Hello,

We make 18 V cordless garden tools and want to add a robotic lawn mower that finds the edge of the grass with a camera, so that the owner needn't lay a boundary wire. It is for lawns up to 500 m², with slopes up to 20%. We expect to sell 20,000 a year, in the middle of the market. Cost matters, but not at the expense of safety or repair.

It must run on our 18 V, 4 Ah slide-in pack (76 x 69 x 118 mm, 0.6 kg) for 1.2 hours a charge. It must also use our dock. The dock's tongue needs a slot 88 mm wide and 23 mm high, centred 118 mm above the lawn. Its two sprung contacts press upward, 55 mm apart, and give 21 V at 1.5 A. A guide wire leads to the dock, and owners can lay our magnetic tape to close off a gateway.

The cut should be at least 160 mm wide, and adjustable by hand from 20 to 60 mm. The mower stays out in sun and rain, so we need IP24. It should notice obstacles before it reaches them, and survive running into one at full speed.

Please work to IEC 60335-2-107. A 12 mm finger from the side must not reach a blade. Lifting the mower or pressing stop must bring the blades to rest within two seconds, and nobody should get at the settings while it mows.

For our carton it may measure 700 x 420 x 320 mm at most, and weigh no more than 11 kg, carried in one hand. Our service shops must be able to reach the electronics with ordinary hand tools.

Regards,
Product management, garden tools

---

The dock fixes one height, 118 mm above the lawn, and the pack fixes one large block. Everything else has to fit round a spinning disc that no finger may reach. I take 9.5 kg as the working mass, so 93 N.

**Wheels, and where the weight goes**

Two driven rear wheels steer by their difference in speed, and castors carry the nose. Four driven wheels would need two more motors and would scrub the turf in each turn. One castor in the middle is cheaper than two, but its wheel sweeps a 53 mm radius. With the blade shield's 101 mm at the front it would need 154 mm from the disc's axis, and would tip more easily across a slope. Two castors, 160 mm apart and 315 mm ahead of the axle, clear the shield with only 135 mm of length between the axes.

The drive wheels are 220 mm across. The motor trough hangs 39 mm below the axle, so 160 mm wheels would drag it at 41 mm through grass that should be left at 60. As built it is at 71 mm. The carrying handle under it is at 57, so it brushes the longest grass.

On a 20% slope the pull is 93 x 0.196 = 18 N. With a tenth of the weight for rolling it is 27.5 N, or 27.5 x 0.11 / 2 = 1.5 N m a wheel. The gear motors give 2 N m rated and 4 peak, at 27 rpm or 0.31 m/s. About two thirds of the weight should rest on these wheels, which then need a friction of about 0.44. Hence 24 lugs, 10 mm high; wet grass is to be tested.

The gearbox shouldn't carry the wheel, so a 12 mm stainless axle runs in two 6001 bearings with a lip seal outside them. With the whole mower on one wheel, the outer bearing sees 93 x 42 / 14 = 280 N, which is little for its size. A sintered steel hexagon passes the torque from the axle's flats into the plastic wheel.

**Cutting, and changing the height**

A rigid bar would hit a stone with all its inertia. I use a disc with three blades that swing back, on a 180 mm circle. Each weighs about 2.6 g and pulls on its screw with 0.0026 x 0.072 x 356² = 24 N at 3,400 rpm. The motor gives 0.14 N m x 356 rad/s = 50 W and drives the disc directly.

Raising the whole chassis on its wheels would change the cut, but also the height of the charging slot. So only the cutting unit moves. The knob's 22-tooth pinion turns a 66-tooth drum, whose three ramps lift the motor cup 40 mm in a quarter turn. Slots in a fixed guide keep the cup from turning. The ramps rise at about 29 degrees and don't lock by friction. The cutting unit weighs about 8 N, and I allow 4 more for the bellows and the cable. Lifting 12 N takes 12 x 0.04 / 4.71 = 0.10 N m at the knob before friction, and the sprung ball in its notches holds about 0.3 N m. Nine notches give 5 mm steps.

The shield rises with the disc. Its wall ends 8 mm below the blades and is closed at the sides and rear. In front it is a comb with 10 mm gaps, which let grass in and are meant to keep a 12 mm finger out. The outermost slant to 11.8 mm, too near for teeth that bend, so those teeth must stand closer.

**A dry box under a loose shell**

One body could be both housing and bumper, but then it couldn't move to report a collision. I separate them. The circuit boards sit in a tub of glass-filled PP under a PC-ABS cover, with a 4 mm silicone gasket squeezed to 3 by twelve screws. A rubber bellows closes the gap to the moving cutter. Its stroke displaces about 280 cm³, so the cover has a 20 mm water-repellent breather.

The shell stands over the box on four rubber posts, and Hall sensors read magnets on it. A switched bumper bar would feel only the front. At full speed the mower carries 0.5 x 9.5 x 0.31² = 0.46 J, which a linear spring takes up in 7 mm with a peak of 130 N. Hard stops follow at 8 mm. The real peak will be higher, as the posts lean on their cups from 3.5 mm and the wheels, at rated torque, push in 2 x 2 / 0.11 x 0.007 = 0.25 J more. Ears and stops must be worked out for that. The posts' real stiffness is to be tested.

The camera looks down 17.5 degrees from 202 mm up, so its centre line meets the lawn about 0.64 m ahead, two seconds away. Two sealed ultrasonic sensors look for upright obstacles. A board across the nose carries the guide-wire coil and the bump and lift sensors, with a magnetometer beneath it for the tape.

**Stopping, and what it unlocks**

The large key on top opens the stop circuit and releases the panel lid. Keypad, display and height knob are all under that lid, so they are reached only after a stop. A second switch keeps the motors off until the lid is shut. When the mower is lifted, each castor drops 6 mm and takes a magnet away from its sensor. The stop relay puts a brake resistor across the drive rail, so after the stop key most of the braking doesn't depend on the controller. A lift does: the controller reads those sensors. If it hangs, the blades keep turning in the air, so before release a separate watchdog circuit must drop the stop relay, to be tested with the controller halted. The sensors can't do so directly, as a castor also drops into every small hollow.

**The pack stays outside the box**

Inside the sealed box, the pack would need a gasketed door that the owner must close properly every time. Instead it stands in a drained well at the tail, under a plain lid. Its terminals are on a plinth above the floor, with their joints potted beneath.

**Making it**

At 20,000 a year the housings are injection moulded. Thermoforming would suit the shell's skin, but not its screw tabs, hinge seats and post sockets. Walls are mostly 2.5 to 3.5 mm, with about 1 degree of draft and 3.5 degrees where the two mould halves shut on each other. ASA takes the sun outside, and smoked PC lets the display show through the lid. PA6-GF30 goes where loads concentrate: castor forks, bearing housings, motor cup and disc. Pins and studs are headed and the blades stamped. Motors, bearings, seals, switches, camera, sensors, display and vision module are bought.

**Cables, assembly and repair**

Leads from the shell and pack end in sealed plugs with 2 to 6 poles, so none fits a wrong type of socket. The slack of the shell's leads lies in slotted forks on the cover, away from wheels and disc, and pulls free when the shell is lifted.

The tub takes the castors, drives and cutting unit first, then the boards, cover and battery well. The shell is built up separately, plugged in while held above, and lowered with its posts into cups on the tub. Wheels go on last. For repair, four screws from below and five plugs free the shell; the height knob and twelve cover screws then open the box. The lid arms are welded and the terminals potted, so those are replaced as units.

**Check against the brief**

- Size: met, 615 x 372 x 286 mm. Mass: 9.5 kg is a working figure against 11; the pieces' weights must be summed.
- Cut: met, 180 mm wide and 20 to 60 mm high.
- Pack and dock: met on dimensions, with room for the 76 x 69 x 118 mm pack and a slot of 88 x 23 mm at 118; contact wear to be tested.
- Slope: met on torque when driving straight. Turning on one wheel takes up to 27.5 x 0.11 = 3.0 N m, above the rated 2 but within the peak of 4. Grip is to be tested.
- Run time: to be tested. 72 Wh / 55 W gives 1.3 h, but with all three motors at rated current, and 0.6 A for the electronics, it falls to 0.74 h. Long grass will cost time. Your 1.2 h allow 60 W on average; above that the wheels must run slower, or you must allow a larger pack.
- 500 m²: to be tested. One charge sweeps 0.18 x 0.31 x 4,320 s = 240 m² without overlap, then needs over two hours in the dock.
- IP24: to be tested. Sun: ageing of the PC lids is to be tested.
- Finger: not shown until the comb's outer gaps are narrowed and tried with a test finger; reaching in under the shield's edge is to be tested, as is the rest of the standard.
- Blade stop: estimated at 1.3 s, to be tested. A lift by the tail leaves the castors on the lawn, so there the main board's inertial unit must notice the tilt; that is to be tested too. Tilt alone comes too late, though: a 20% slope is 11 degrees, so from nose uphill the tail can turn through 23 before it leans more than in mowing downhill, with the drive wheels over 100 mm up. Their drives are bolted fast to the tub, so before release they need mounts that let the wheels drop and trip lift sensors, with the box still sealed; that will add cost. The model still has the bolted drives and lacks the watchdog circuit.
- Settings out of reach while mowing: met by the latched lid.
- Lawn edge, guide wire and tape: each has its sensor; detection to be tested.
- Obstacles: detection to be tested. The shell's bump isn't yet shown to survive full speed, and a castor striking a hard kerb has no rubber behind it. That is the weakest spot I know, and needs a test.
- Carrying: met; a handle under the tail takes the 93 N, nose down. Even pulled square to its arms it sees about 15 MPa, and PP-GF30 bears some 70.
- Service access: met with a cross-head screwdriver, by 17 screws and five plugs.
- Volume: the processes suit 20,000 a year.
- Cost: not costed. The separate shell and box add pieces, which I accept for sealing and bump sensing.

design.py (build123d, millimetres) builds the pieces and their assembly, and ends with product, the parts list, where each made piece names the folder of its shop programs. Its other words: bodies: what moves as one, the first standing still; joins: how the copies of a body hold; joints: a tree, each at 0 in the pose drawn; lifted: off the floor for this move; stops: copies that meet at the end of a range; couples: gears, screws, belts and cables; followers: pushed along until they touch; rolls: how it runs on the floor; springs: their two ends; cables: drawn only; order: each copy with the way it comes from, and how far; show: about six seconds of the product at work; along: threaded on before the wire is fixed; slings: cloth or cord fast to two bodies; limbs: a latch, tab or flap that bends as part of its piece; yearly: how many are made in a year; spec: the ratings, loads, sizes and flows of such a product; drives: what moves each axis. Part 1 of 4:

FILE: design.py
"""Camera-guided robotic lawn mower. X runs to its left, the nose points to -Y, and the drive axle lies over the origin."""

from functools import cache
from math import asin, atan2, cos, degrees, hypot, pi, radians, sin, sqrt, tan

from build123d import *


WALL = 2.5  # small and middling mouldings
SHELL_WALL = 3
DRAFT = 1
RIB_DRAFT = 0.6
SHUT_OFF = 3.5  # lean of the faces on which cavity and core meet
SEAM = 0.4  # gap between neighbouring covers
COVE, ROOT, TIGHT = 1.5, 0.8, 0.6  # radii of the inside corners: between walls, at the roots of ribs and bosses, and where there is no room for more
SIDES = (1, -1)
BIG = dict(pilot=3.1, clear=4.3, boss=8, head=8.6)  # for 3.9 thread-forming screws
SMALL = dict(pilot=2.3, clear=3.2, boss=6.2, head=6.4)  # for 2.9 thread-forming screws
TINY = dict(pilot=1.7, clear=2.5, boss=4.4)  # for 2.2 thread-forming screws
UP, DOWN, AFT, FORE = (0, 0, 1), (0, 0, -1), (0, 1, 0), (0, -1, 0)

# Body. Rows: y, crown z, crease x z, two pulls of the flank x z, knee x z, belt x
BODY = [(-440, 178, 96, 170, 110, 152, 126, 132, 140, 119, 143),
        (-397, 193, 104, 184, 119, 165, 136, 142, 147, 121, 150),
        (-350, 208, 113, 200, 128, 176, 145, 148, 155, 123, 157.5),
        (-300, 222, 119, 213.5, 135, 186, 152, 153, 161.5, 124, 163.5),
        (-250, 233, 123, 225, 138, 195, 157, 158, 166.5, 125, 168.5),
        (-200, 242, 126, 235, 141, 203, 160, 163, 170.5, 127, 172.5),
        (-160, 247.5, 128.5, 242, 143, 210, 162, 168, 173.5, 132, 175.5),
        (-130, 251, 129.5, 246.5, 143, 216, 161, 180, 175, 150, 177.5),
        (-100, 254, 130, 250, 141, 225, 157, 203, 176, 185, 178.5),
        (-70, 256.5, 130, 252.5, 138, 234, 154, 223, 176, 214, 179),
        (-40, 258.5, 130, 253.5, 136, 240, 152, 237, 176, 232, 179.5),
        (0, 260, 129, 254, 134, 243, 150, 244, 175.5, 240, 179.5),
        (60, 259, 126, 252, 131, 241, 148, 243, 174, 239, 179),
        (120, 254, 122, 246, 127, 235, 146, 237, 171, 232, 176),
        (200, 243, 115, 234, 120, 223, 139, 225, 161, 219, 165)]
# Plan of nose and tail. Rows: z, nose y at the middle and at its corner, tail y at the middle and at its corner
PLAN = [(10, -423, -406, 179, 141), (105, -421, -404, 177, 140), (200, -412, -395, 164, 130), (295, -395, -378, 122, 96)]
NOSE_X, TAIL_X = 103, 166
BELT_Z = 106
AXLE_Z = 110
ARCH_R, ARCH_Z = 120, 112
NOSE_LINE = [(40, 160), (103, 156), (153, BELT_Z)]  # lower edge of the shell, x z
TAIL_LINE = [(64, 113), (107, 181), (200, 181)]
WELL_X, WELL_Y, WELL_Z = 57, (-275, -55), 222  # the keypad's well
WELL = [(33, -256), (33, WELL_Y[0]), (WELL_X, WELL_Y[0]), (WELL_X, -90), (25, WELL_Y[1])]  # a ledge between the lid's arms, and a gusset in each rear corner, x y
LEDGE_HOLE = (0, -266, 222)
TRAY_X, TRAY_Y, TRAY_Z = 64, (-52, 48), 246  # under the console
HATCH = [(59, 127), (78.7, 250), (81.7, 300)]  # battery opening in the tail, x z
HATCH_Y = 60
HATCH_EDGE = [(79.4, 50), (79.4, 72), (80.3, 90), (82.1, 110), (85.8, 148)]  # the lid's flange ends here, before it thins to nothing, x y
STRIP = [(97, -176), (101, -100), (101, 20), (97, 122), (117, 119), (124, 20), (125, -100), (121, -176)]
STRIP_T = 1.2
SKIRT_EARS = [(145, -320), (155, -230), (160, -150)]  # x of the ear's outer face, y
SKIRT_EAR_Z = 95
NOSE_EARS = [(93, -378, 141), (127, -351, 113)]
TAIL_EARS = [(97, 134, 152), (146, 124, 166)]
EAR_T, EAR_FLANGE = 2, 8
POSTS = [(120, -285, 150), (100, 100, 190)]  # feet of the rubber posts
POST_D, POST_H = 15, 30
POST_CUP_R, POST_CUP_H, POST_PLAY = 12.5, 20, 2.5  # a post leans on its cup from 3.5 of the shell's travel, and ends a bump at full speed within 7
SHELL_TRAVEL = 8  # fore and aft, until the shell's ears land on the tub
BUMP_MAGNET = (36, -315, 171)

# Spine: panel lid, console and battery lid. Rows: y, foot x z, shoulder x z
SPINE = [(-300, 59, 220, 48, 230), (-270, 63, 228, 51, 238), (-240, 67, 234, 53, 245.5), (-190, 72, 242, 54, 256), (-130, 77, 249, 55, 266),
         (-52, 80, 255.5, 54, 272.5), (0, 81, 257.5, 54, 273.5), (54, 82, 256, 53, 271), (140, 84, 249, 51, 263), (200, 85, 241, 50, 255)]
SPINE_CROWN = 2
SPINE_EDGE = [(-300, 59.3), (-240, 66.9), (-190, 71.2), (-130, 74.5), (-52, 77.1), (0, 78.2), (60, 78.8)]  # lid and console end here, 0.8 thick, before they thin to nothing, y x
LID_FRONT = [(215, -294, -284), (255, -269, -260)]  # z, y at the middle and at the corner
CONSOLE_Y = (-51, 53.5)
LID_HINGE, BATTERY_HINGE = (-297, 214), (38, 261)  # y z
LID_ARM_X, BATTERY_ARM_X = 45, 44
LID_OPEN, BATTERY_OPEN = 90, 100
LID_ARM = dict(inner=29, outer=39, top=236.5, elbow=7 - LID_OPEN, heel=-4 - LID_OPEN)  # radii of the goose neck, z of its tongue, angles of its spoke and heel
BATTERY_ARM = dict(inner=22, outer=32, top=268, elbow=5 - BATTERY_OPEN, heel=-9 - BATTERY_OPEN)
ARM_T, ARM_WEB, ARM_FLANGE, SPOKE_W, ARM_HUB, TONGUE_L = 10, 3, 2.4, 9, 3.2, 6
PIVOT_D, PIVOT_L = 5, 5
CRADLE_GAP = 2.6  # from the face of an arm or key to the middle of its cradle
LOUVRES = dict(count=5, first=66, pitch=13.5, width=10, half=43)
KEY_X, KEY_Y, KEY_TOP = 35, (-47, 4), 286
KEY_HINGE = (-42, 254)
KEY_TRAVEL, KEY_TAB = 6, 3  # degrees; thickness of the tab that stops it
KEY_SPRING_Y, KEY_SPRING_Z = -12, 268
STOP_SWITCH, SWITCH_TOP = (18, -28), 249.5
LATCH_X, LATCH_Z, TOE_Y, NOSE_Y = 7, 273, -48.2, -49.7  # the key's two noses hold the panel lid's toe down, and draw back by 2 when it is pressed
LID_SWITCH, LID_PEG, LID_POP = (-55, -67, 255), 2.5, 4  # seat of the switch that reads the lid and lifts it when it is freed
KEEPER_Z = LID_HINGE[1] - PIVOT_D / 2 - 0.2
KEEPER_SCREWS = [(LID_ARM_X + side * 15, LID_HINGE[0], KEEPER_Z) for side in SIDES]
SPRUE = (0, 16, 267)  # stub on the shell, under the console
RAIN = (4.5, 30, 273.5)
CONSOLE_SCREWS = [(55, -30), *((BATTERY_ARM_X + side * 14.5, 42) for side in SIDES)]
CONSOLE_GATE, GATE_POCKET = (CONSOLE_SCREWS[1][0] - 2.8, CONSOLE_SCREWS[1][1], TRAY_Z), 0.8  # the tray is sunk under the vestige of the console's gate
MAGNET_SEAT, BUMP_SEAT = 6.1, 10.1  # room for glue
BATTERY_CATCH = (50, 118, 246)  # face of the battery lid's magnet

# Camera hood, drawn on the bonnet's slope: x, along, height
BONNET = Location((0, -365, 203.5), (17.5, 0, 0))
HOOD_FOOT = [(56, -70), (64, 14), (41, 49), (18, 54)]
HOOD_STEP, HOOD_TREAD = 4, 3.2
HOOD_FRONT = -57
HOOD_SCREW = (34, -355, 218)
LENS_V, LENS_H = -46, 13
CAMERA_SCREW_X, CAMERA_V = 15, -34
CAMERA_CASE, CAMERA_BACK, CAMERA_HEAD, CAMERA_EAR, CAMERA_GLAND = 22, -10, 9.6, 1.6, (0, -13, -6)  # the sealed unit, from the face of its ears

# Ultrasonic heads, drawn on the shoulder's slope: across, along, height
SHOULDER = Location((106, -258, 226), (11, 0, 0))
SONAR_AIM = -83
SONAR = Plane((112, -253, 249), x_dir=(*polar(1, SONAR_AIM + 90), 0), z_dir=(*polar(1, SONAR_AIM), 0))
SONAR_PLATE = [(-272, 240), (-272, 231), (-248, 198), (-205, 199), (-178, 238), (-178, 250)]  # y z on the flank
SONAR_SCREWS = [(108, -226, 235), (112, -206, 238.5)]
SONAR_HOLE, SONAR_HOLE_D = (109, -241, 215), 16  # passes the sensor's plug
SENSOR_L, SENSOR_LEAD = 19.5, 16  # from the mouth to the sensor's back, and to where its lead leaves

# Bumpers. Rows: z, y at the middle, corner x y, end x y, and how far the bumper's corner bulges
FASCIA = [(15, -398, 95, -384, 146, -342), (100, -403, 97, -388, 158, -340), (170, -417, 102, -400, 160, -338)]
BUMPER = [(15, -420, 101, -402, 141, -340, 11), (50, -424, 104, -408, 155, -340, 12), (115, -420, 100, -397, 163, -340, 5)]
BUMPER_SEAM, BUMPER_Z = -349, 30
FUNNEL_Z = 118
THROAT = [(-432, 128, 22), (-406, 45, 12), (-384, 44, 11.5)]  # y, half width, half height
FUNNEL_SCREW = (63, -396, FUNNEL_Z)
CONTACT_AT, CONTACT_GRIP = (27.5, -395, FUNNEL_Z + 11.75), 2.55  # in the throat's roof, where the dock's sprung blades wipe them
ROOF = Vector(0, THROAT[1][2] - THROAT[2][2], THROAT[2][0] - THROAT[1][0]).normalized()
GUARD_SCREW, REAR_GUARD_SCREW = (43, -401, 44), (42, 166.4, 63)
TOOTH_PITCH, REAR_TOOTH_PITCH = 29, 21
REAR_BUMPER_Z = 70
# Skirt. Rows: y, x at the belt, at the waist and at the foot
SKIRT = [(-400, 150, 144, 134), (-349, 157.5, 153, 143), (-250, 168.5, 159, 150), (-160, 175.5, 163, 155), (-70, 179, 165, 157)]

# Drive wheel, drawn along z with z equal to the body's x
WHEEL_R, RIM_R, WHEEL_IN, WHEEL_OUT = 110, 100, 135, 171
LUGS, LUG_TIP, LUG_ROOT = 24, 2.6, 5
WEB_Z, WEB_T, HUB_END = 142, 3, 155.5
DRIVER_Z, DRIVER_HEX, DRIVER_FLANGE, DRIVER_FLOOR = 140, 19, 26, 3  # the steel hexagon between axle and wheel
RING_R = (90, 97)
COVER_FLOOR, SPOKE_TIP, SPOKE_KNEE = 161, (18, 32), (38, 48)  # angles of a spoke's tip; radius and angle of its root
GATE_FLAT = 0.5  # on the cover's rim, it keeps the gate's vestige off the ring
HOOK_R, HOOK_ANGLE, WHEEL_RIBS = 66, 85, 9  # three hooks, between the cover's spokes
FIRST_RIB = HOOK_ANGLE + 180 / WHEEL_RIBS
HOOK_WAYS = (90, 180, 0)  # the ways their barbs face
SHAFT_D, SHAFT_FLATS = 12.01, 10  # 12 m5 in the 6001 bearings

TUB_X, TUB_Y, TUB_R = 98, (-346, 52), 14  # inside, at the rim
TUB_WALL = 3.5
RIM_Z, LIP_Z, FLOOR_Z = 150, 153, 108
TROUGH_Y, TROUGH_Z = -52, 71
FLOOR_RIB_T, FLOOR_RIB_H, CROSS_RIBS = 2.4, 12, (-250, -110)
CHANNEL = (2, 6.8, 8.8)  # the gasket's channel and its outer lip, from the inside of the rim
GASKET_D = 4
COVER_SCREWS = [(50, -359), (111, -322), (111, -240), (111, -150), (111, -55), (72, 65)]
DOME_Z, TIER_Z, DECK_Z = 166, 185, 218
TOWER_X, TOWER_Y, TIER_Y = 60, (-248, -52), -239
SOCKETS = dict(camera=(21.5, -274, DOME_Z), charge=(-21.5, -274, DOME_Z), left_sonar=(79, -215, TIER_Z), right_sonar=(-79, -215, TIER_Z), stop=(-79, -110, TIER_Z))
POLES = dict(charge=2, battery=3, sonar=4, camera=5, stop=6)  # a plug enters only the socket with its own pattern of pins
SOCKET_D, SOCKET_FLAT, SOCKET_L, PLUG_TOP = 12, 5.2, 10, 26  # sealed connectors, where the shell's and the battery's cables come off
SMALL_GLAND = 1.15  # depth of a groove for a 1.5 cord
SUPPLY_Z, SUPPLY_LEAD = 88, 2.2  # three leads of 0.75 mm2
SUPPLY = Plane((0, TUB_Y[1] + TUB_WALL - (RIM_Z - SUPPLY_Z) * tan(radians(DRAFT)), SUPPLY_Z), x_dir=(1, 0, 0), z_dir=(0, *polar(1, -DRAFT)))
MAIN_SWITCH = (-28, 36, TROUGH_Z)  # underneath, beside the handle
VENT, VENT_D = (-60, 10, TIER_Z), 20  # passes the 280 cm3 of the bellows' stroke in under a second
MAIN_BOARD = dict(at=(0, -22, 140), size=(164, 132), holes=[(74, -58), (74, 58)], notch=(64, 14))
MAIN_PLUGS = dict(battery=(0, 42), left=(44, 40), right=(-44, 40), blade=(35, -56), front=(60, -58), vision=(-56, -58), panel=(-28, -58), charge=(-75, -16),
                  left_sonar=(76, -38), right_sonar=(-76, -38), stop=(-1, 12), switch=(-42, 52))
FRONT_BOARD = dict(at=(0, -317, 146.5), size=(184, 34), holes=[(58, 0)])
PANEL_BOARD = dict(at=(0, -182, 207.2), size=(108, 46), holes=[(28, 0)], screw=TINY)
VISION_BOARD = dict(at=(0, -274, 124), size=(70, 38), holes=[(30, -14), (30, 14)])
TAPE_SENSOR = dict(at=(0, -334, 119), size=(30, 14), holes=[(10, 0)])
BOARD_T = 1.6
KEYS = [(x, y) for y in (-193, -171) for x in (-42, -14, 14, 42)]
OBLONG_KEY, ROUND_KEY = (16, 10, 2), 14
DISPLAY = (0, -225, 206.9)
DISPLAY_HOLES = [(x, y) for x in (-37.5, 37.5) for y in (-15.5, 15.5)]
HANDLE_SCREWS = [(52, -34), (52, 34)]
WELL_SCREWS = [(57, 80), (62, 104)]
BAY_X, BAY_Y, BAY_Z = 42, (68, 142), 120
TERMINALS, TERMINAL_Y, TERMINAL_Z, TERMINAL_T = (-12, 0, 12), 72, 130, 1.21
TERMINAL_W, TERMINAL_L, TAIL_W, TAIL_L, EYE_D, EYE_X = 5.6, 24, 8, 9, 2, -5.5  # a blade, and below its shoulders a tail with a solder eye
DRAIN, DRAIN_D = (36.5, 136.5, BAY_Z), 7  # in the rear corners, where the pack leaves the floor free
PLINTH_X, PLINTH_T = 27.5, 3  # the blades stand on it, above the drained floor; their joints are potted in its hollow

# Loops of the shell's leads, and the forks that hold them on the cover, all
LOOP_X = (91, 69)  # outer and inner leg of the loops of camera, contacts and ultrasonic sensors
DOME_FORK_Y, TIER_FORK_Y = (-325, -280), (-190, -142)  # a fork on each leg
CAMERA_LOOP_Z, CHARGE_LOOP_Z, SONAR_LOOP_Z = DOME_Z + 5, DOME_Z + 5.8, TIER_Z + 4
STOP_LOOP_X, STOP_LOOP_Y, STOP_LOOP_Z, STOP_FORK_X = 88, (-15, -44), TIER_Z + 10.2, 66
LOOP_PITCH = 2.4  # leads that share a fork lie one under the other, the thin ones lowest
THICK_LEAD, THIN_LEAD = 3, 2
LOOP_FORK_W, LOOP_FORK_T, LOOP_PINCH = 8, 2.4, 0.3

# Wheel drive, all; z is the body's x
SEAT_Z, SEAT_BOLT, SEAT_BORE = 112, 26, 54.2
GEARBOX_Z, GEARBOX_BOLT_R = 105, 22
BEARINGS_Z, SEAL_Z = (107, 121), 131  # 6001
AXLE_END = 168

CASTOR_X, CASTOR_Y, TRAIL = 80, -315, 18
CASTOR_R, CASTOR_W, CASTOR_DROP = 35, 24, 6
FORK_Z, FORK_GAP, FORK_T, FORK_CROWN = 79, 29, 3.6, 4
STEM_HOLE = 7.938  # a 5/16 inch drill
STEM_Z = (82, 141)
BUSH_Z = (101, 131)
CASTOR_TOWER_D, TOWER_FOOT_D, TOWER_TIE = 15.5, 17.5, 4  # the tower that holds the bushes, its foot, and from its axis to each rib that braces the foot
STEM_CAP_Z = FLOOR_Z + TUB_WALL + FLOOR_RIB_H + 1  # its mouth, just over those ribs
COLLAR_Z = 98

# Cutting unit, all; heights of what rises are counted from the blades
CUT_HEIGHT, CUT_TRAVEL, CUT_R = 40, 40, 90
KNOB_Y, KNOB_TURN, KNOB_Z, KNOB_R = -114, 270, 219, 29
MODULE, DRUM_TEETH, PINION_TEETH = 1.5, 66, 22
DISC_Y = KNOB_Y - MODULE * (DRUM_TEETH + PINION_TEETH) / 2
DRUM_TURN = KNOB_TURN * PINION_TEETH / DRUM_TEETH
GUIDE_Z = FLOOR_Z + TUB_WALL
DRUM_Z = GUIDE_Z + 3
GUIDE_BOLT_R, GUIDE_BOLTS, FIRST_LUG = 59.5, range(0, 360, 60), 30
SHIELD_Z, SHIELD_R = 22, 98
SHIELD_RIM, GUARD_Z, COMB_Y = 3, -8, -47  # below its rim the shield is a closed wall at the sides and rear, and a comb in front
COMB_TEETH, COMB_PITCH, COMB_T = 13, 13, 3  # gaps of 10 pass grass, but no 12 mm finger
SKIRT_FLANGE = (119, -268)  # x y: the skirts turn in so far beside the disc
LIP_R, LIP_T = 24.5, 1  # the bellows' lower lip, squeezed between cup and shield
CUP_Z, CUP_TOP, CUP_R = SHIELD_Z + WALL + LIP_T, 125, 31.6
MOTOR_Z, MOTOR_BOLT_R = CUP_Z + 3, 19
LUG_Z, LUG_R = 112, 2.2  # the cup's three arms that ride on the ramps
CUFF_R = 42
HUB_Z, HUB_BOLT_R = (8.5, 11, 14, 23), 11
KEYWAY = 2.04  # DIN 6885, 2 D10
BLADE_PIVOT_R, BLADE_L, BLADE_W, BLADE_T = 68, 35, 18, 0.61
DISC_Z = 1
KEEPER_T = 3.5
DETENTS, DETENT_R, BALL_D = 9, 25.5, 5
DETENT_FLOOR, NOTCH = 203, 2.3  # notches with flanks of 45 degrees
BALL_Z = round(KNOB_Z + NOTCH - BALL_D / 2 * sqrt(2) - 0.01, 2)
POINTER_W, STOP_R, STOP_D = 8, 32.5, 6  # the knob's pointer meets a peg at each end of the scale


# ---------------------------------------------------------------- drawing aids
def outline(points, blends):
    """The edges round the points. A blend rounds that corner over its length; None makes the point pull a curve."""
    count = len(points)
    corners = [i for i in range(count) if blends[i] is not None]

    def beside(i, step):
        leg = points[(i + step) % count] - points[i]
        return points[i] + leg.normalized() * min(blends[i], 0.45 * leg.length)

    edges = []
    for a, b in zip(corners, corners[1:] + corners[:1]):
        if blends[a]:
            edges.append(Edge.make_bezier(beside(a, -1), points[a], beside(a, 1)))
        pulls = [points[(a + k) % count] for k in range(1, (b - a) % count)]
        edges.append(Edge.make_bezier(beside(a, 1), *pulls, beside(b, -1)) if pulls else Edge.make_line(beside(a, 1), beside(b, -1)))
    return edges


def inset(points, walls):
    """A flat polygon with each side moved inward by its wall."""
    sides = [(q - p).normalized() for p, q in zip(points, points[1:] + points[:1])]
    normal = sum((p.cross(q) for p, q in zip(points, points[1:] + points[:1])), Vector()).normalized()
    moved = []
    for i, point in enumerate(points):
        a, b, before, after = normal.cross(sides[i - 1]), normal.cross(sides[i]), walls[i - 1], walls[i]
        c = a.dot(b)
        moved.append(point + ((a + b).normalized() * ((before + after) / 2) if c > 0.97 else (a * (before - c * after) + b * (after - c * before)) / (1 - c * c)))
    return moved


def facet(a, b):
    """The face ruled between two edges; a true plane where they lie in one."""
    corners = [a @ 0, a @ 1, b @ 1, b @ 0]
    twist = (corners[1] - corners[0]).cross(corners[3] - corners[0]).normalized().dot(corners[2] - corners[0])
    flat = a.geom_type == b.geom_type == GeomType.LINE and abs(twist) < 1e-7
    return Face(Wire.make_polygon(corners)) if flat else Face.make_surface_from_curves(a, b)


def skin(sections, blends, wall=0, ruled=False):
    """A solid lofted through polygons; with a wall, the solid that lies so far inside it."""
    sections = [[Vector(p) for p in section] for section in sections]
    blends = blends if isinstance(blends, list) else [blends] * len(sections[0])
    wires = []
    for k, points in enumerate(sections):
        if wall:
            before, after, walls = sections[max(k - 1, 0)], sections[min(k + 1, len(sections) - 1)], []
            normal = sum((p.cross(q) for p, q in zip(points, points[1:] + points[:1])), Vector()).normalized()
            for i in range(len(points)):
                j = (i + 1) % len(points)
                along = after[i] + after[j] - before[i] - before[j]
                walls.append(wall * hypot(1, along.dot(normal.cross(points[j] - points[i]).normalized()) / along.dot(normal)))
            points = inset(points, walls)
        wires.append(outline(points, blends))
    if not ruled:
        return Solid.make_loft([Wire(edges) for edges in wires])
    sides = [facet(a, b) for near, far in zip(wires, wires[1:]) for a, b in zip(near, far)]
    return Solid(Shell([Face(Wire(wires[0])), *sides, Face(Wire(wires[-1]))]))


def both(half):
    """The whole of a symmetric outline, or of its list of blends, from the left half."""
    return list(half) + [(-p[0], *p[1:]) if isinstance(p, tuple) else p for p in reversed(half)]


def at_x(x, points):
    return [(x, y, z) for y, z in points]


def at_y(y, points):
    return [(x, y, z) for x, z in points]


def at_z(z, points):
    return [(x, y, z) for x, y in points]


def prism(points, way, draft=0, blends=0, wall=0):
    """A polygon drawn out along a way; with draft it narrows as it goes."""
    points, way = [Vector(p) for p in points], Vector(way)
    far = inset([p + way for p in points], [way.length * tan(radians(draft))] * len(points))
    return skin([points, far], blends, wall, ruled=True)


def block(x0, x1, y0, y1, z0, z1, draft=0, blends=0):
    """A box that narrows from z0 to z1."""
    return prism(at_z(z0, [(x0, y0), (x1, y0), (x1, y1), (x0, y1)]), (0, 0, z1 - z0), draft, blends)


def peg(at, way, d, length, draft=0):
    """A round boss or core pin of diameter d at its start; with draft it widens as it goes."""
    place = Plane(at, z_dir=way)
    return Solid.make_cone(d / 2, d / 2 + length * tan(radians(draft)), length, place) if draft else Solid.make_cylinder(d / 2, length, place)


def step(at, way, length):
    return Vector(at) + Vector(way) * length


def paired(*solids):
    """Features of the left side together with their mirror images."""
    return [*solids, *(solid.mirror(Plane.YZ) for solid in solids)]


def row_at(rows, station):
    """The row at any station, on curves that pass through the given rows without overshoot."""
    rates = [[(v - u) / (b[0] - a[0]) for u, v in zip(a, b)] for a, b in zip(rows, rows[1:])]
    slopes = [rates[0], *([2 * p * q / (p + q) if p * q > 0 else 0 for p, q in zip(a, b)] for a, b in zip(rates, rates[1:])), rates[-1]]
    k = min(max(sum(row[0] <= station for row in rows) - 1, 0), len(rows) - 2)
    h = rows[k + 1][0] - rows[k][0]
    t = (station - rows[k][0]) / h
    return [(1 + 2 * t) * (1 - t) ** 2 * a + t * (1 - t) ** 2 * h * p + t * t * (3 - 2 * t) * b + t * t * (t - 1) * h * q
            for a, b, p, q in zip(rows[k], rows[k + 1], slopes[k], slopes[k + 1])]


def even(rows, count):
    return [row_at(rows, rows[0][0] + (rows[-1][0] - rows[0][0]) * k / (count - 1)) for k in range(count)]


def bow(edge, middle):
    """Where the two pulls of a symmetric curve stand, so that it passes from edge through middle."""
    return edge + (middle - edge) * 4 / 3


def creases(part, hollow=True, least=40):
    """The inside corners of a solid, or its outside ones, where its faces turn by so many degrees at least."""
    met, found = {}, []
    for face in part.faces():
        for edge in face.edges():
            if edge in met:
                at = edge @ 0.5
                turn = face.normal_at(at).cross(met[edge].normal_at(at)).dot(edge % 0.5)
                if (-turn if hollow else turn) > sin(radians(least)):
                    found.append(edge)
            met[edge] = face
    return ShapeList(found)


def lying_at(edges, *heights):
    """Those of the edges that lie flat at one of the heights."""
    return edges.filter_by(lambda edge: any(all(abs((edge @ t).Z - z) < 0.01 for t in (0, 0.5, 1)) for z in heights))


def off_axis(edge):
    return hypot((edge @ 0.5).X, (edge @ 0.5).Y)


def moulded(outside, core):
    """A cover: its outer form less what the mould's core takes."""
    with BuildPart() as cover:
        add(outside, clean=False)
        add(core, mode=Mode.SUBTRACT, clean=False)
    return cover.part


def other_side(part):
    with BuildPart() as twin:
        add(part, clean=False)
        mirror(about=Plane.YZ, mode=Mode.REPLACE)
    return twin.part


# ---------------------------------------------------------------- the body's forms
@cache
def body(wall=0):
    sections = [at_y(y, both([(cx / 3, bow(cz, top)), (cx, cz), (ax, az), (bx, bz), (kx, kz), (belt + 0.5, 90), (belt + 2, 0)]))
                for y, top, cx, cz, ax, az, bx, bz, kx, kz, belt in even(BODY, 27)]
    return skin(sections, both([None, 3, None, None, 5, None, 0]), wall)


@cache
def plan(wall=0):
    sections = [at_z(z, both([(NOSE_X / 3, bow(corner, nose)), (NOSE_X, corner), (NOSE_X + 97, corner + 103), (NOSE_X + 97, rear - 55),
                              (TAIL_X, rear), (TAIL_X / 2.4, bow(rear, tail))])) for z, nose, corner, tail, rear in PLAN]
    return skin(sections, both([None, 6, 0, 0, 10, None]), wall)


@cache
def hull(wall=0):
    with BuildPart() as form:
        add(body(wall))
        add(plan(wall), mode=Mode.INTERSECT, clean=False)
    return form.part


@cache
def spine(wall=0):
    sections = [at_y(y, both([(sx / 3, bow(sz, sz + SPINE_CROWN)), (sx, sz), (2 * fx - sx, 2 * fz - sz), (2 * fx - sx + 8, 100)]))
                for y, fx, fz, sx, sz in even(SPINE, 12)]
    return skin(sections, both([None, 2.5, 0, 0]), wall)


def beside_spine():
    return paired(skin([at_y(y, [(x - 0.4, 220), (110, 220), (110, 262), (x + 0.1, 262)]) for y, x in even(SPINE_EDGE, 9)], 0))


def arches(radius=ARCH_R):
    y, z = polar(radius, 180 - SHUT_OFF)  # the front leg leans
    with BuildPart() as arch:
        with BuildSketch(Plane.YZ.offset(125)):
            with BuildLine():
                ThreePointArc((y, ARCH_Z + z), (0, ARCH_Z + radius), (radius, ARCH_Z))
                Polyline((radius, ARCH_Z), (radius + 2, 0), (y - (ARCH_Z + z) * tan(radians(SHUT_OFF)), 0), (y, ARCH_Z + z))
            make_face()
        extrude(amount=90)
    return paired(arch.solid())


def hatch(wall=0):
    return prism(at_y(HATCH_Y, both(HATCH)), (0, 140, 0), 0, both([4, 0, 0]), wall) & block(-120, 120, HATCH_Y - 1.8, 210, 310, 110, SHUT_OFF)


def camera_notch(wall=0):
    return prism(at_y(-450, both([(52, 173), (70, 203)])), (0, 66, 0), 0, both([3, 0]), wall) & block(-90, 90, -445, -384.3, 215, 165, SHUT_OFF)


def seat(at, way, screw, length=14):
    """A flat screw seat in a sloping wall: the raised land, the pocket for the head behind it, and the hole."""
    back = Vector(way) * -1
    return (peg(at, back, screw["head"] + 4, length, 2), peg(step(at, back, WALL), back, screw["head"], length + 4, 2),
            peg(step(at, way, 1), back, screw["clear"], 5))


def socket(at, way, screw, length, depth):
    """A screw boss from its end face toward the wall that carries it, and its pilot hole."""
    return peg(at, way, screw["boss"], length, RIB_DRAFT), peg(step(at, way, -1), way, screw["pilot"] + 0.1, depth + 1, -0.55)


def cradle(x, hinge, foot, way):
    """A rib with a slot for a pivot, open up (way 1) or down (-1): the rib and the slot."""
    y, z = hinge
    top, r = z + way * (PIVOT_D / 2 + 0.2), PIVOT_D / 2 + 0.15
    rib = block(x - 1.6, x + 1.6, y - 6, y + 6, foot, top, RIB_DRAFT)
    slot = prism(at_x(x - 2.5, [(y - r, z - way * r), (y + r, z - way * r), (y + r + 0.1, top + way), (y - r - 0.1, top + way)]), (5, 0, 0), 0, [1.5, 1.5, 0, 0])
    return rib, slot


def beside_arm(arm_x):
    return [arm_x + side * (ARM_T / 2 + CRADLE_GAP) for side in SIDES]


def web(x, points, thickness):
    """A rib in a lengthwise plane under a cover, which thickens upward from its lowest point."""
    low = min(z for _, z in points)
    return skin([[(x + side * (thickness / 2 + (z - low) * tan(radians(RIB_DRAFT))), y, z) for y, z in points] for side in SIDES], 0, ruled=True)


def cradles(arm_x, hinge, foot, way):
    ribs, slots = zip(*(cradle(x, hinge, foot, way) for x in beside_arm(arm_x)))
    return paired(*ribs), paired(*slots)


def well(z0, z1, draft, wall=0):
    """The keypad's well, or with a wall what surrounds it."""
    return prism(at_z(z0, inset_flat(both(WELL), -wall)), (0, 0, z1 - z0), draft, both([2, 2, 4, 4, 4]))


def ear_holes():
    """The shell's cross holes, each as its place on the ear's inner face and the way out."""
    holes = [((s * (x - EAR_T), y, SKIRT_EAR_Z), (s, 0, 0)) for x, y in SKIRT_EARS for s in SIDES]
    holes += [((s * x, y + EAR_T, z), FORE) for x, y, z in NOSE_EARS for s in SIDES]
    return holes + [((s * x, y - EAR_T, z), AFT) for x, y, z in TAIL_EARS for s in SIDES]


def ear(at, way, top):
    """A hanging tab with two flanges behind it that take a knock on the bumper or skirt."""
    section = both([(6.3, 0.2), (6.3, -EAR_FLANGE), (7.6, -EAR_FLANGE), (7.6, EAR_T - 0.2)])  # across, out
    foot = [Vector(step(at, DOWN, 7)) + Vector(way).cross(Vector(UP)) * across + Vector(way) * out for across, out in section]
    return prism(foot, (0, 0, top - at[2] + 7), -RIB_DRAFT, both([COVE, 0.5, 0.5, 2]))


# ---------------------------------------------------------------- shell
@cache
def shell_outside():
    with BuildPart() as tray:
        add(block(0.4 - TRAY_X, TRAY_X - 0.4, TRAY_Y[0] + 0.4, TRAY_Y[1] - 0.4, TRAY_Z, 270, -SHUT_OFF, 4))
        add(block(-TRAY_X - 2, TRAY_X + 2, KEY_Y[1] + 6.1, KEY_Y[1] + 7.9, TRAY_Z + 9, TRAY_Z - 1, -RIB_DRAFT), mode=Mode.SUBTRACT)  # a dam across it
        fillet(creases(tray.part, hollow=False).filter_by(lambda edge: (edge @ 0.5).Z < TRAY_Z + 8), ROOT)
    with BuildPart() as form:
        add(hull(), clean=False)
        add([well(270, WELL_Z, DRAFT), tray.part, hatch(), camera_notch()], mode=Mode.SUBTRACT, clean=False)
        key_rib, key_slot = cradle(KEY_X + CRADLE_GAP, KEY_HINGE, TRAY_Z - 1, 1)
        arm_ribs, arm_slots = cradles(BATTERY_ARM_X, BATTERY_HINGE, TRAY_Z - 1, 1)
        hood_boss, hood_pilot = socket(HOOD_SCREW, DOWN, SMALL, 14, 11.5)
        add(paired(key_rib, hood_boss, *(seat(at, UP, SMALL, 8)[0] for at in SONAR_SCREWS)) + arm_ribs + [peg((0, KEY_SPRING_Y, TRAY_Z + 4), DOWN, 4, 5, DRAFT)], clean=False)
        rest = KEY_HINGE[1] - (KEY_Y[1] + 5 - KEY_HINGE[0]) * sin(radians(KEY_TRAVEL))
        add([peg(SPRUE, DOWN, 3.6, SPRUE[2] - TRAY_Z + 1, RIB_DRAFT), *paired(block(4, 6, KEY_Y[1], KEY_Y[1] + 7, rest, TRAY_Z - 1, -RIB_DRAFT))], clean=False)
        pockets = [peg(LID_SWITCH, UP, 15, 4, DRAFT), peg(step(CONSOLE_GATE, DOWN, GATE_POCKET), UP, 3.2, GATE_POCKET + 0.1, DRAFT)]
        add(paired(key_slot, hood_pilot) + arm_slots + pockets, mode=Mode.SUBTRACT, clean=False)
    return form.part


def under_shell():
    """All that lies below the shell's edge: at the nose, along the belt, at the tail and in the arches."""
    side = 215
    return [prism(at_y(-460, both(NOSE_LINE + [(side, BELT_Z), (side, 5)])), (0, 120, 0), 0, both([None, 8, 6, 0, 0])), block(-side, side, -345, 0, 5, BELT_Z),
            prism(at_y(50, both(TAIL_LINE[:2] + [(side, TAIL_LINE[1][1]), (side, 5)])), (0, 160, 0), 0, both([4, 4, 0, 0])), *arches()]


@cache
def shell_core():
    with BuildPart() as collar:  # the walls of the well and the tray
        add([well(WELL_Z, 270, -DRAFT, 1.6), block(-TRAY_X - 2.4, TRAY_X + 2.4, TRAY_Y[0] - 4, TRAY_Y[1] + 2.4, TRAY_Z - SHELL_WALL, 270, -DRAFT, 5)])
        fillet(creases(collar.part, least=5), 2)
    with BuildPart() as core:
        add(hull(SHELL_WALL), clean=False)
        fillet(creases(core.part, hollow=False, least=20).filter_by_position(Axis.Z, BELT_Z, 300), COVE)  # behind the nose and the tail
        add(under_shell(), clean=False)
        add(collar.part, mode=Mode.SUBTRACT, clean=False)
        fillet(core.edges(Select.NEW), COVE)
        add([ear(at, way, 255) for at, way in ear_holes()], mode=Mode.SUBTRACT, clean=False)
        fillet(core.edges(Select.NEW).filter_by(lambda edge: abs((edge @ 0.5).Y - NOSE_EARS[1][1]) > 15), TIGHT)  # but for the two that lie against the nose's corners
        lid_ribs, lid_slots = cradles(LID_ARM_X, LID_HINGE, 226, -1)
        lid_ribs += paired(*(web(x, [(LID_HINGE[0] + 5, LID_HINGE[1]), (WELL_Y[0] - 1, WELL_Z + 0.3), (WELL_Y[0] - 1, 232), (LID_HINGE[0] + 5.3, 232)], 2) for x in beside_arm(LID_ARM_X)))
        keeper_bosses, keeper_pilots = zip(*(socket(at, UP, SMALL, 14, 7) for at in KEEPER_SCREWS))
        posts = [peg((x, y, z + POST_H), UP, 10, 45, RIB_DRAFT) for x, y, z in POSTS]
        x, y, z = POSTS[1]
        posts += [web(x, [(y + side * 4, z + POST_H + 3), (y + side * 15, 255), (y + side * 3.7, 255)], 1.4) for side in SIDES]
        add(lid_ribs + paired(*keeper_bosses, *posts, peg(BUMP_MAGNET, UP, 13.6, 50, RIB_DRAFT))
            + [peg(step(LID_SWITCH, DOWN, SHELL_WALL), UP, 18, 4, DRAFT)], mode=Mode.SUBTRACT, clean=False)
        holes = [peg(step(at, way, -1.5), way, BIG["clear"], EAR_T + 3) for at, way in ear_holes()]
        holes += paired(*(peg((x, y, z + POST_H - 1), UP, 5, 9) for x, y, z in POSTS))
        holes += paired(*(peg((x, y, z + POST_H + 7), UP, 4.8, depth, -RIB_DRAFT) for (x, y, z), depth in zip(POSTS, (25.5, 19.5))))
        holes += paired(peg(step(BUMP_MAGNET, DOWN, 1), UP, BUMP_SEAT, 6), peg(step(BUMP_MAGNET, UP, 4), UP, 9.4, 39, -RIB_DRAFT), *keeper_pilots)
        holes += paired(*(cut for at in SONAR_SCREWS for cut in seat(at, UP, SMALL, 8)[1:]), peg(SONAR_HOLE, UP, SONAR_HOLE_D, 25, -DRAFT))
        holes += paired(*(peg((x, y, TRAY_Z - 5), UP, BIG["clear"], 6) for x, y in CONSOLE_SCREWS))
        holes += paired(block(BATTERY_ARM_X - ARM_T / 2 - 1.1, BATTERY_ARM_X + ARM_T / 2 + 1.1, BATTERY_HINGE[0] - 11, HATCH_Y + 4, 235, 264, RIB_DRAFT))
        holes += [peg((0, RAIN[1], TRAY_Z - 5), UP, 12, 6), peg((*STOP_SWITCH, TRAY_Z - 5), UP, 12.2, 6), peg((-STOP_SWITCH[0], 0, TRAY_Z - 5), UP, 6, 6)]  # rain leads, switch, drain
        holes += [peg(step(LID_SWITCH, DOWN, 5), UP, 12.2, 6), peg(LEDGE_HOLE, UP, 3.2, 10, -DRAFT)]
        holes += paired(*(block(x - 2.4, x + 2.4, LID_HINGE[0], LID_HINGE[0] + 8, 208, LID_HINGE[1] - 1.1) for x in beside_arm(LID_ARM_X)))  # the pivots' way in
        add(holes + lid_slots, clean=False)
    return core.part


def make_shell():
    return moulded(shell_outside(), shell_core())


@cache
def strip_outside():
    with BuildPart() as form:
        add(body(-STRIP_T - 0.1))
        add(prism(at_z(225, STRIP), (0, 0, 50), DRAFT, [1, None, None, 2, 2, None, None, 1]), mode=Mode.INTERSECT, clean=False)
    return form.part


def make_left_strip():
    return moulded(strip_outside(), body(-0.1))


def make_right_strip():
    return other_side(make_left_strip())


# ---------------------------------------------------------------- lids, console and stop key
def lid_nose(wall=0):
    sections = [at_z(z, both([(24, bow(corner, middle)), (72, corner), (130, corner + 30), (130, -30)])) for z, middle, corner in LID_FRONT]
    sections = [[step(p, Vector(q) - Vector(p), t) for p, q in zip(*sections)] for t in (-0.4, 2)]
    return skin(sections, both([None, 0, 0, 0]), wall, ruled=True)


def arm_pad(x, hinge, arm, reach):
    """The socket under a lid in which a hinge arm is welded: its block with two ribs that run out aft, and its pocket."""
    y0, y1, top = hinge[0] + arm["inner"], hinge[0] + arm["outer"], arm["top"]
    low, half = top - TONGUE_L, ARM_T / 2
    ribs = [web(x + side * (half + 0.9), [(y1 + 1, low + 0.3), (y1 + reach[0], reach[1]), (y1 + 1.3, reach[1])], 1.4) for side in SIDES]
    return ([block(x - half - 1.9, x + half + 1.9, y0 - 1.9, y1 + 1.9, low, top + 8, -DRAFT), *ribs],
            block(x - half - 0.1, x + half + 0.1, y0 - 0.1, y1 + 0.1, top, low - 1, -RIB_DRAFT))


def catch_boss(at, length):
    return peg(at, UP, 9.2, length, DRAFT), peg(step(at, DOWN, 1), UP, MAGNET_SEAT, 4)


def lid_toe():
    """The tab under the lid's finger lip, whose toe lies under the stop key's noses."""
    top = LATCH_Z - 0.1
    side = [(-54.7, top + 4), (-54.6, top - 3.2), (TOE_Y - 1.2, top - 3.2), (TOE_Y, top - 2), (TOE_Y, top), (-51, top), (-51, top + 4)]
    return skin([[(s * (LATCH_X + (z - top) * tan(radians(RIB_DRAFT))), y, z) for y, z in side] for s in SIDES], 0, ruled=True)


@cache
def panel_lid_outside():
    with BuildPart() as form:
        add(spine())
        add(lid_nose(), mode=Mode.INTERSECT, clean=False)
        add(prism(at_x(-KEY_X + 1, [(-70, 271), (-52.5, 279), (-40, 279), (-40, 271)]), (2 * KEY_X - 2, 0, 0)) & block(-KEY_X, KEY_X, -80, -35, 265, 290, 12), clean=False)
        add(block(-LATCH_X - 1, LATCH_X + 1, -52.2, TOE_Y + 1, LATCH_Z - 0.1, 290, -SHUT_OFF), mode=Mode.SUBTRACT, clean=False)
    return form.part


@cache
def panel_lid_core():
    with BuildPart() as core:
        add(spine(WALL))
        add(lid_nose(WALL), mode=Mode.INTERSECT, clean=False)
        fillet(creases(core.part, hollow=False, least=25).filter_by_position(Axis.Y, -290, -260).filter_by_position(Axis.Z, 224, 245), COVE)
        add([body(-SEAM), *beside_spine(), block(-140, 140, CONSOLE_Y[0] + 1.2, 0, 90, 300, -RIB_DRAFT),
             prism(at_x(-KEY_X + 5.5, [(-70, 268.3), (-52.5, 276.3), (-45, 276.3), (-45, 265), (-70, 265)]), (2 * KEY_X - 11, 0, 0))], clean=False)
        pad, pocket = arm_pad(LID_ARM_X, LID_HINGE, LID_ARM, (70, 258))
        add(paired(*pad) + [lid_toe(), peg(step(LID_SWITCH, UP, LID_PEG), UP, 3.2, 14, RIB_DRAFT)], mode=Mode.SUBTRACT, clean=False)
        add(paired(pocket), clean=False)
    return core.part


def make_panel_lid():
    return moulded(panel_lid_outside(), panel_lid_core())


@cache
def battery_lid_outside():
    first, pitch, width, half = (LOUVRES[k] for k in ("first", "pitch", "width", "half"))
    with BuildPart() as louvres:
        add([block(-half, half, first + k * pitch, first + k * pitch + width, 276, 258, 4, 1.5) for k in range(LOUVRES["count"])])
        add(spine(1.2), mode=Mode.SUBTRACT, clean=False)
    with BuildPart() as form:
        add(spine())
        add(plan(), mode=Mode.INTERSECT, clean=False)
        add(louvres.part, mode=Mode.SUBTRACT, clean=False)
    return form.part


@cache
def battery_lid_core():
    with BuildPart() as beside:
        add(body(-SEAM))
        add(hatch(0.6), mode=Mode.SUBTRACT, clean=False)
    with BuildPart() as core:
        add(spine(SHELL_WALL))
        add(plan(WALL), mode=Mode.INTERSECT, clean=False)
        fillet(creases(core.part, hollow=False, least=25).filter_by_position(Axis.Y, 100, 200).filter_by_position(Axis.Z, 235, 280), COVE)
        add([beside.part, block(-140, 140, -320, CONSOLE_Y[1] + 1.5, 300, 90, -0.1)], clean=False)
        add(spine(1.4) & block(-140, 140, 40, CONSOLE_Y[1] + 3.6, 300, 240, -RIB_DRAFT), clean=False)  # clears the console as it swings
        add(paired(prism(at_z(245, HATCH_EDGE + [(100, 148), (100, 50)]), (0, 0, 14), RIB_DRAFT)), clean=False)
        pad, pocket = arm_pad(BATTERY_ARM_X, BATTERY_HINGE, BATTERY_ARM, (65, 271.5))
        boss, hole = catch_boss(BATTERY_CATCH, 20)
        add(paired(*pad) + [boss], mode=Mode.SUBTRACT, clean=False)
        add(paired(pocket) + [hole, peg(BATTERY_CATCH, UP, 5.2, 16)], clean=False)
    return core.part


def make_battery_lid():
    return moulded(battery_lid_outside(), battery_lid_core())


def goose_neck(hinge, arm):
    """A hinge arm about its pivot, which lies along z: x runs aft and y up."""
    inner, outer, elbow, heel, half, top = arm["inner"], arm["outer"], arm["elbow"], arm["heel"], SPOKE_W / 2, arm["top"] - hinge[1]
    crook = elbow + degrees(asin(half / inner))
    with BuildPart() as neck:
        with BuildSketch() as outline:
            with BuildLine():
                ThreePointArc((inner, 0), polar(inner, crook / 2), polar(inner, crook))
                Line(polar(inner, crook), polar(ARM_HUB, elbow + 90))
                ThreePointArc(polar(ARM_HUB, elbow + 90), polar(ARM_HUB, elbow + 180), polar(ARM_HUB, elbow - 90))
                Line(polar(ARM_HUB, elbow - 90), polar(outer, heel))
                ThreePointArc(polar(outer, heel), polar(outer, heel / 2), (outer, 0))
                Polyline((outer, 0), (outer, top), (inner, top), (inner, 0))
            make_face()
            fillet([outline.vertices().sort_by_distance((*corner, 0))[0] for corner in (polar(inner, crook), polar(outer, heel))], 4)
        extrude(amount=ARM_T / 2, taper=RIB_DRAFT)
        with BuildSketch(Plane.XY.offset(ARM_T / 2)):  # a pocket in each side leaves an I-section
            add(offset(outline.sketch, -ARM_FLANGE, mode=Mode.PRIVATE))
            Circle(ARM_HUB + 1, mode=Mode.SUBTRACT)
        extrude(amount=(ARM_WEB - ARM_T) / 2, taper=RIB_DRAFT, mode=Mode.SUBTRACT)
        add(peg((0, 0, ARM_T / 2), UP, PIVOT_D, PIVOT_L, -RIB_DRAFT))
        add(peg((0, 0, 0), UP, 2, ARM_T / 2 + PIVOT_L, RIB_DRAFT), mode=Mode.SUBTRACT)
        mirror(about=Plane.XY)
    return neck.part


def make_lid_arm():
    return goose_neck(LID_HINGE, LID_ARM)


def make_battery_arm():
    return goose_neck(BATTERY_HINGE, BATTERY_ARM)


@cache
def console_outside():
    with BuildPart() as form:
        add(spine())
        add(block(-140, 140, CONSOLE_Y[0] - 0.3, CONSOLE_Y[1] + 0.3, 235, 290, RIB_DRAFT), mode=Mode.INTERSECT, clean=False)
        with BuildSketch(Plane.XY.offset(RAIN[2] - 1)):
            with Locations((0, RAIN[1])):
                SlotOverall(21, 13)
        extrude(amount=6, taper=-25, mode=Mode.SUBTRACT, clean=False)  # the rain sensor's dish
        add(block(-KEY_X - 0.7, KEY_X + 0.7, CONSOLE_Y[0] - 5, KEY_Y[1] + 1.4, 262, 290, -RIB_DRAFT, 5), mode=Mode.SUBTRACT, clean=False)
    return form.part


@cache
def console_core():
    with BuildPart() as core:
        add(spine(WALL))
        add([body(-SEAM), *beside_spine()], clean=False)
        add(block(-TRAY_X + 1, TRAY_X - 1, TRAY_Y[0], TRAY_Y[1], 240, 262), clean=False)
        bosses, pilots = zip(*(socket((x, y, TRAY_Z), UP, BIG, 28, depth) for (x, y), depth in zip(CONSOLE_SCREWS, (23, 19.5, 24))))
        edge, over = CONSOLE_Y[1] - 0.3, PIVOT_D / 2 + 0.25
        keepers = [block(x - 1.2, x + 1.2, y - 5, end, z + over, 280, -RIB_DRAFT)
                   for x, (y, z), end in [(KEY_X + CRADLE_GAP, KEY_HINGE, KEY_HINGE[0] + 5), *((x, BATTERY_HINGE, edge) for x in beside_arm(BATTERY_ARM_X))]]
        ties = [block(x - 1.2, x + 1.2, y, edge, BATTERY_HINGE[1], 280, -RIB_DRAFT) for x, y in CONSOLE_SCREWS[1:]]
        lip = block(CONSOLE_SCREWS[2][0], CONSOLE_SCREWS[1][0], edge - 2.8, edge + 0.05, BATTERY_HINGE[1] + 6, 280, -RIB_DRAFT)  # stops the battery lid's arms
        add(paired(*bosses, *keepers, *ties, lip) + [block(-12, 12, RAIN[1] - 8.5, RAIN[1] + 8.5, RAIN[2] - 4.5, 280, -20, 6),
                                                     block(-10, 10, KEY_Y[1] + 2, KEY_Y[1] + 4.2, KEY_HINGE[1] + KEY_TAB, 280, -RIB_DRAFT)], mode=Mode.SUBTRACT, clean=False)
        add(paired(*pilots, peg((RAIN[0], RAIN[1], 260), UP, 2.92, 20)), clean=False)
    return core.part


def make_console():
    return moulded(console_outside(), console_core())


def key_cap(wall=0):
    front, rear = KEY_Y
    low = KEY_HINGE[1] - 2 * bool(wall)
    sections = [at_y(y, both([(x / 3, bow(z, z + 1.5)), (x - 2.5, z), (x, low)])) for y, x, z in
                ((front - 4, KEY_X, 277), (front + 16, KEY_X, 282), (rear - 14, KEY_X - 0.5, KEY_TOP - 1.5), (rear + 4, KEY_X - 1.5, KEY_TOP - 1.5))]
    return skin(sections, both([None, 2.5, 0]), wall) & prism(at_z(250, both([(50, front), (50, rear - 14), (KEY_X - 7, rear + 1)])), (0, 0, 45), 5, both([0, 0, 8]), wall)

def make_stop_key():
    y, z = KEY_HINGE
    with BuildPart() as room:
        add(key_cap(2))
        fillet(creases(room.part, hollow=False).filter_by(lambda edge: (edge @ 0.5).Z > KEY_HINGE[1] + 1), 1)
        add([peg((0, KEY_SPRING_Y, KEY_SPRING_Z - 3), UP, 11.6, 25, RIB_DRAFT), peg((*STOP_SWITCH, SWITCH_TOP), UP, 3.2, 40, RIB_DRAFT)], mode=Mode.SUBTRACT)
    with BuildPart() as key:
        add(key_cap())
        add(block(-11, 11, KEY_Y[1] - 2, KEY_Y[1] + 5, z, z + KEY_TAB, DRAFT))  # the tab that stops it under the console
        add(paired(peg((KEY_X - 1.6, y, z), (1, 0, 0), PIVOT_D, CRADLE_GAP + 4)) + [peg((*STOP_SWITCH, SWITCH_TOP), UP, 3.2, z + 1 - SWITCH_TOP, RIB_DRAFT)])
        nose = [(KEY_Y[0] + 3, LATCH_Z), (NOSE_Y, LATCH_Z), (NOSE_Y, LATCH_Z + 0.6), (NOSE_Y + 2, LATCH_Z + 5.6), (KEY_Y[0] + 3, LATCH_Z + 6.6)]  # the lid rides down its ramp with about 20 N
        add(paired(skin([[(LATCH_X - 3 + s * (1 - (nz - LATCH_Z) * tan(radians(DRAFT))), ny, nz) for ny, nz in nose] for s in SIDES], 0, ruled=True)))
        add(room.part, mode=Mode.SUBTRACT)
        add([peg((0, KEY_SPRING_Y, KEY_SPRING_Z), DOWN, 8.6, 4, 3), peg((0, KEY_SPRING_Y, KEY_SPRING_Z), UP, 6.4, 283 - KEY_SPRING_Z, -RIB_DRAFT)], mode=Mode.SUBTRACT)
    return key.part


# ---------------------------------------------------------------- camera and ultrasonic heads
def hood_crown(wall=0):
    rows = [(-75, 33, 29, 48, 10), (-9, 36, 32.5, 54, 13), (44, 31, 14.5, 54, 12.4)]  # along, ridge x and height, hip x and height
    sections = [at_y(v, both([(x / 3, bow(h, h + 1.5)), (x, h), (hx, hh), (hx + 11, -4), (hx + 18, -40)])) for v, x, h, hx, hh in rows]
    return skin(sections, both([None, 3, 0, 0, 0]), wall, ruled=True)


def hood_step(level, height, wall=0):
    """The plan of the plinth (level 0) or of a step above it."""
    return inset([Vector(p) for p in at_z(height, both(HOOD_FOOT))], [level * HOOD_TREAD + wall] * 8)


def aft_of(along, height, lean):
    """On a slope, all that lies behind a cross plane which leans back far enough to stand upright, with draft."""
    return prism(at_x(-80, [(along + lean * (h - height), h) for h in (-40, 50)] + [(100, 50), (100, -40)]), (160, 0, 0))


def hood_top(wall=0):
    plan_view = prism(hood_step(3, -20, wall - 2.7), (0, 0, 60), 5, 3) + block(-80, 80, -80, -45 - wall, -20, 40, 0)
    if wall:
        plan_view += block(-80, 80, -80, -46, -20, 1)  # blunts the web between the two hollows
    return hood_crown(wall) & plan_view


@cache
def hood_outside():
    with BuildPart() as form:
        add(hood_top())
        for level in range(3):
            tread = prism(hood_step(level, (level + 1) * HOOD_STEP), (0, 0, -30), -8, 3)
            add(tread & aft_of(-47, 8, 0.35) if level else tread, clean=False)
    with BuildPart() as placed:
        add(form.part.moved(BONNET), clean=False)
        add(paired(peg(step(HOOD_SCREW, UP, 2), UP, SMALL["head"], 20, DRAFT)), mode=Mode.SUBTRACT, clean=False)
    return placed.part


def hood_mouth(behind=0):
    """All that lies ahead of the hood's open front, or of a plane so far behind it."""
    return prism(at_x(-90, [(HOOD_FRONT + 4 + behind, -30), (HOOD_FRONT - 9 + behind, 45), (-120, 45), (-120, -30)]), (180, 0, 0))


@cache
def hood_core():
    with BuildPart() as room:
        add(hood_top(WALL))
        add(skin([hood_step(-2, -24, WALL), hood_step(0, 0.5, WALL + 0.4), hood_step(3, 9.8, WALL - 1)], 2, ruled=True) & aft_of(-44, 8, 0.35), clean=False)
        add(hood_mouth(), clean=False)
    with BuildPart() as core:
        add(room.part.moved(BONNET), clean=False)
        add(body(-SEAM), clean=False)
        add(paired(peg(HOOD_SCREW, UP, SMALL["head"] + 3.6, 16, DRAFT)), mode=Mode.SUBTRACT, clean=False)
        add(paired(peg(step(HOOD_SCREW, DOWN, 1), UP, SMALL["clear"], 4)), clean=False)
    return core.part


def make_camera_hood():
    return moulded(hood_outside(), hood_core())


def face_cup(wall=0):
    """The camera face's recess, from ahead of its mouth back to the lens wall."""
    mouth = [(x, HOOD_FRONT - 2.2 - h * 13 / 75, h) for x, h in ((31, 25.3), (53, -1.5), (48, -12.3))]
    return skin([both(mouth), both(at_y(LENS_V + wall, [(25, 23.5), (30, 7), (28, 2)]))], 2, -wall, ruled=True)


def face_rim(wall=0):
    return hood_crown(WALL + 0.05 + wall) & prism(at_y(-75, both([(49.5, -13), (70, 22), (70, 40)])), (0, 45, 0), -RIB_DRAFT, both([3, 0, 0]), wall)


@cache
def face_outside():
    with BuildPart() as form:
        add(face_rim())
        add([hood_mouth(), face_cup(), peg((0, LENS_V + 1, LENS_H), FORE, 17, 3, 10)], mode=Mode.SUBTRACT, clean=False)
    return form.part


def behind_face():
    """All that lies behind the face's rim and cup."""
    return block(-85, 85, -25, 0, -45, 65).fuse(block(-85, 85, -52, 0, -45, 65).cut(hood_mouth(7), face_cup(2.2)))


@cache
def face_core():
    with BuildPart() as core:
        add(face_rim(1.6))
        add([hood_mouth(2), face_cup(2.2)], mode=Mode.SUBTRACT, clean=False)
        add(behind_face(), clean=False)
        boss, pilot = socket((CAMERA_SCREW_X, CAMERA_V, LENS_H), FORE, SMALL, 11, 9.5)
        add(paired(boss), mode=Mode.SUBTRACT, clean=False)
        add(paired(pilot) + [peg((0, LENS_V - 1, LENS_H), AFT, 10, 4, DRAFT)], clean=False)
    return core.part


def make_camera_face():
    return moulded(face_outside(), face_core())


def sonar_head(wall=0):
    rows = [(-6, 4, 42), (44, 7, 35), (84, 8, -4)]  # along, middle, height
    sections = [at_y(v, [(x - 6, h), (x + 6, h), (x + 15, h - 8), (x + 17, -30), (x - 37, -30), (x - 15, h - 8)]) for v, x, h in rows]
    return skin(sections, [5, 5, 5, 0, 0, 5], wall, ruled=True)


def sonar_step(level, height, wall=0):
    foot = [Vector(p) for p in at_z(height, [(-23, 0), (24, 0), (27, 70), (14, 83), (-13, 74)])]
    return inset(foot, [wall, wall + level * 1.1, wall + level * 6.5, wall + level * 7.5, wall + level * 2.6])


def sonar_front(wall=0):
    return prism([SONAR.from_local_coords(p) for p in ((-50, -60, 3.5 - wall), (50, -60, 3.5 - wall), (50, 30, -wall), (-50, 30, -wall))], SONAR.z_dir * 40)


def sonar_top(wall=0):
    return sonar_head(wall) & prism(at_z(45, [(-40, -10), (40, -10), (40, 30), (9, 48 - wall), (-40, 30)]), (0, 0, -70), -12, 2)


@cache
def sonar_outside():
    with BuildPart() as head:
        add(sonar_top())
        for level in range(4):
            tread = prism(sonar_step(level, 5 + level * 6), (0, 0, -30 - level * 6), -DRAFT, 2)
            add(tread & aft_of(14 if level else 9, 12 if level else 0, 0.23), clean=False)
    with BuildPart() as plate:
        add(body(-2))
        add(prism(at_z(180, inset_flat([(82, -265), (165, -265), (165, -183), (127, -183), (88, -215)], -2.5)), (0, 0, 80), SHUT_OFF, 2), mode=Mode.INTERSECT, clean=False)
    with BuildPart() as form:
        add(head.part.moved(SHOULDER), clean=False)
        add(sonar_front(), mode=Mode.SUBTRACT, clean=False)
        add(plate.part, clean=False)
    return form.part


def sonar_mouth():
    """The shallow dish and the bore that take the transducer's sleeve."""
    return [peg(SONAR.from_local_coords((0, 0, -0.6)), SONAR.z_dir, 25, 4, 20), peg(SONAR.from_local_coords((0, 0, -4)), SONAR.z_dir, 19, 4)]


@cache
def sonar_core():
    with BuildPart() as room:
        add(sonar_top(WALL))
        add(skin([sonar_step(0, -22, WALL), sonar_step(0, 2.5, WALL + 0.5), sonar_step(3, 20.5, WALL)], 1.5, ruled=True) & aft_of(17, 12, 0.23), clean=False)
    with BuildPart() as trim:
        add(block(121, 170, -280, -170, 170, 235))
        add(prism(at_x(115, SONAR_PLATE), (60, 0, 0), 0, 3), mode=Mode.SUBTRACT)
    with BuildPart() as core:
        add(room.part.moved(SHOULDER), clean=False)
        add(sonar_front(3.8), mode=Mode.SUBTRACT, clean=False)
        add([body(-0.15), trim.part], clean=False)
        bosses, pilots = zip(*(socket(at, UP, SMALL, 32, depth) for at, depth in zip(SONAR_SCREWS, (25.5, 12))))
        add(list(bosses), mode=Mode.SUBTRACT, clean=False)
        add(list(pilots) + sonar_mouth(), clean=False)
    return core.part


def make_left_sonar_housing():
    return moulded(sonar_outside(), sonar_core())


def make_right_sonar_housing():
    return other_side(make_left_sonar_housing())


# ---------------------------------------------------------------- bumpers, funnel, guards and skirts
@cache
def fascia(wall=0):
    sections = [at_z(z, both([(cx / 3, bow(cy, nose)), (cx, cy), (ex, ey), (ex + 2, -320)])) for z, nose, cx, cy, ex, ey in FASCIA]
    return skin(sections, both([None, 9, 0, 0]), wall)


@cache
def bumper_line(wall=0):
    sections = [at_z(z, both([(cx / 3, bow(cy, nose)), (cx, cy), *((cx + (ex - cx) * t + bulge * 0.8, cy + (ey - cy) * t - bulge * 0.6) for t in (0.3, 0.65)),
                              (ex, ey), (ex + 2, -320)])) for z, nose, cx, cy, ex, ey, bulge in BUMPER]
    return skin(sections, both([None, 3, None, None, 0, 0]), wall)


def bumper_cuts(wall=0):
    """What is cut from the bumper's outline to leave its lip, wings, pillars and brows."""
    lip = [[(74, 66), (100, 37), (127, 39), (156, 135)], [(82, 97), (112, 60), (129, 55), (149, 135)]]
    notch = [[(81, 57.5), (110.5, 29), (111.5, 5)], [(79, 55), (104, 28), (105, 5)]]
    pillar = [(x, y + wall, z) for x, y, z in ((120, -370, 51), (170, -370, 51), (170, -356, 93), (120, -356, 93))]
    return [skin([at_y(y, both(half)) for y, half in zip((-432, -335), cut)], 2, -wall, ruled=True) for cut in (lip, notch)] + \
        paired(prism(pillar, (0, -50, 0), -DRAFT, 0, -wall))


def brow(wall=0):
    near = [(101, 112), (175, 112), (175, 94.8), (101, 94.8), (94, 82), (87, 84)]
    far = [(99, 114), (175, 114), (175, 92.6), (102, 92.6), (95, 80), (85, 83)]
    return skin([at_y(-415, near), at_y(-335, far)], 1, wall, ruled=True)
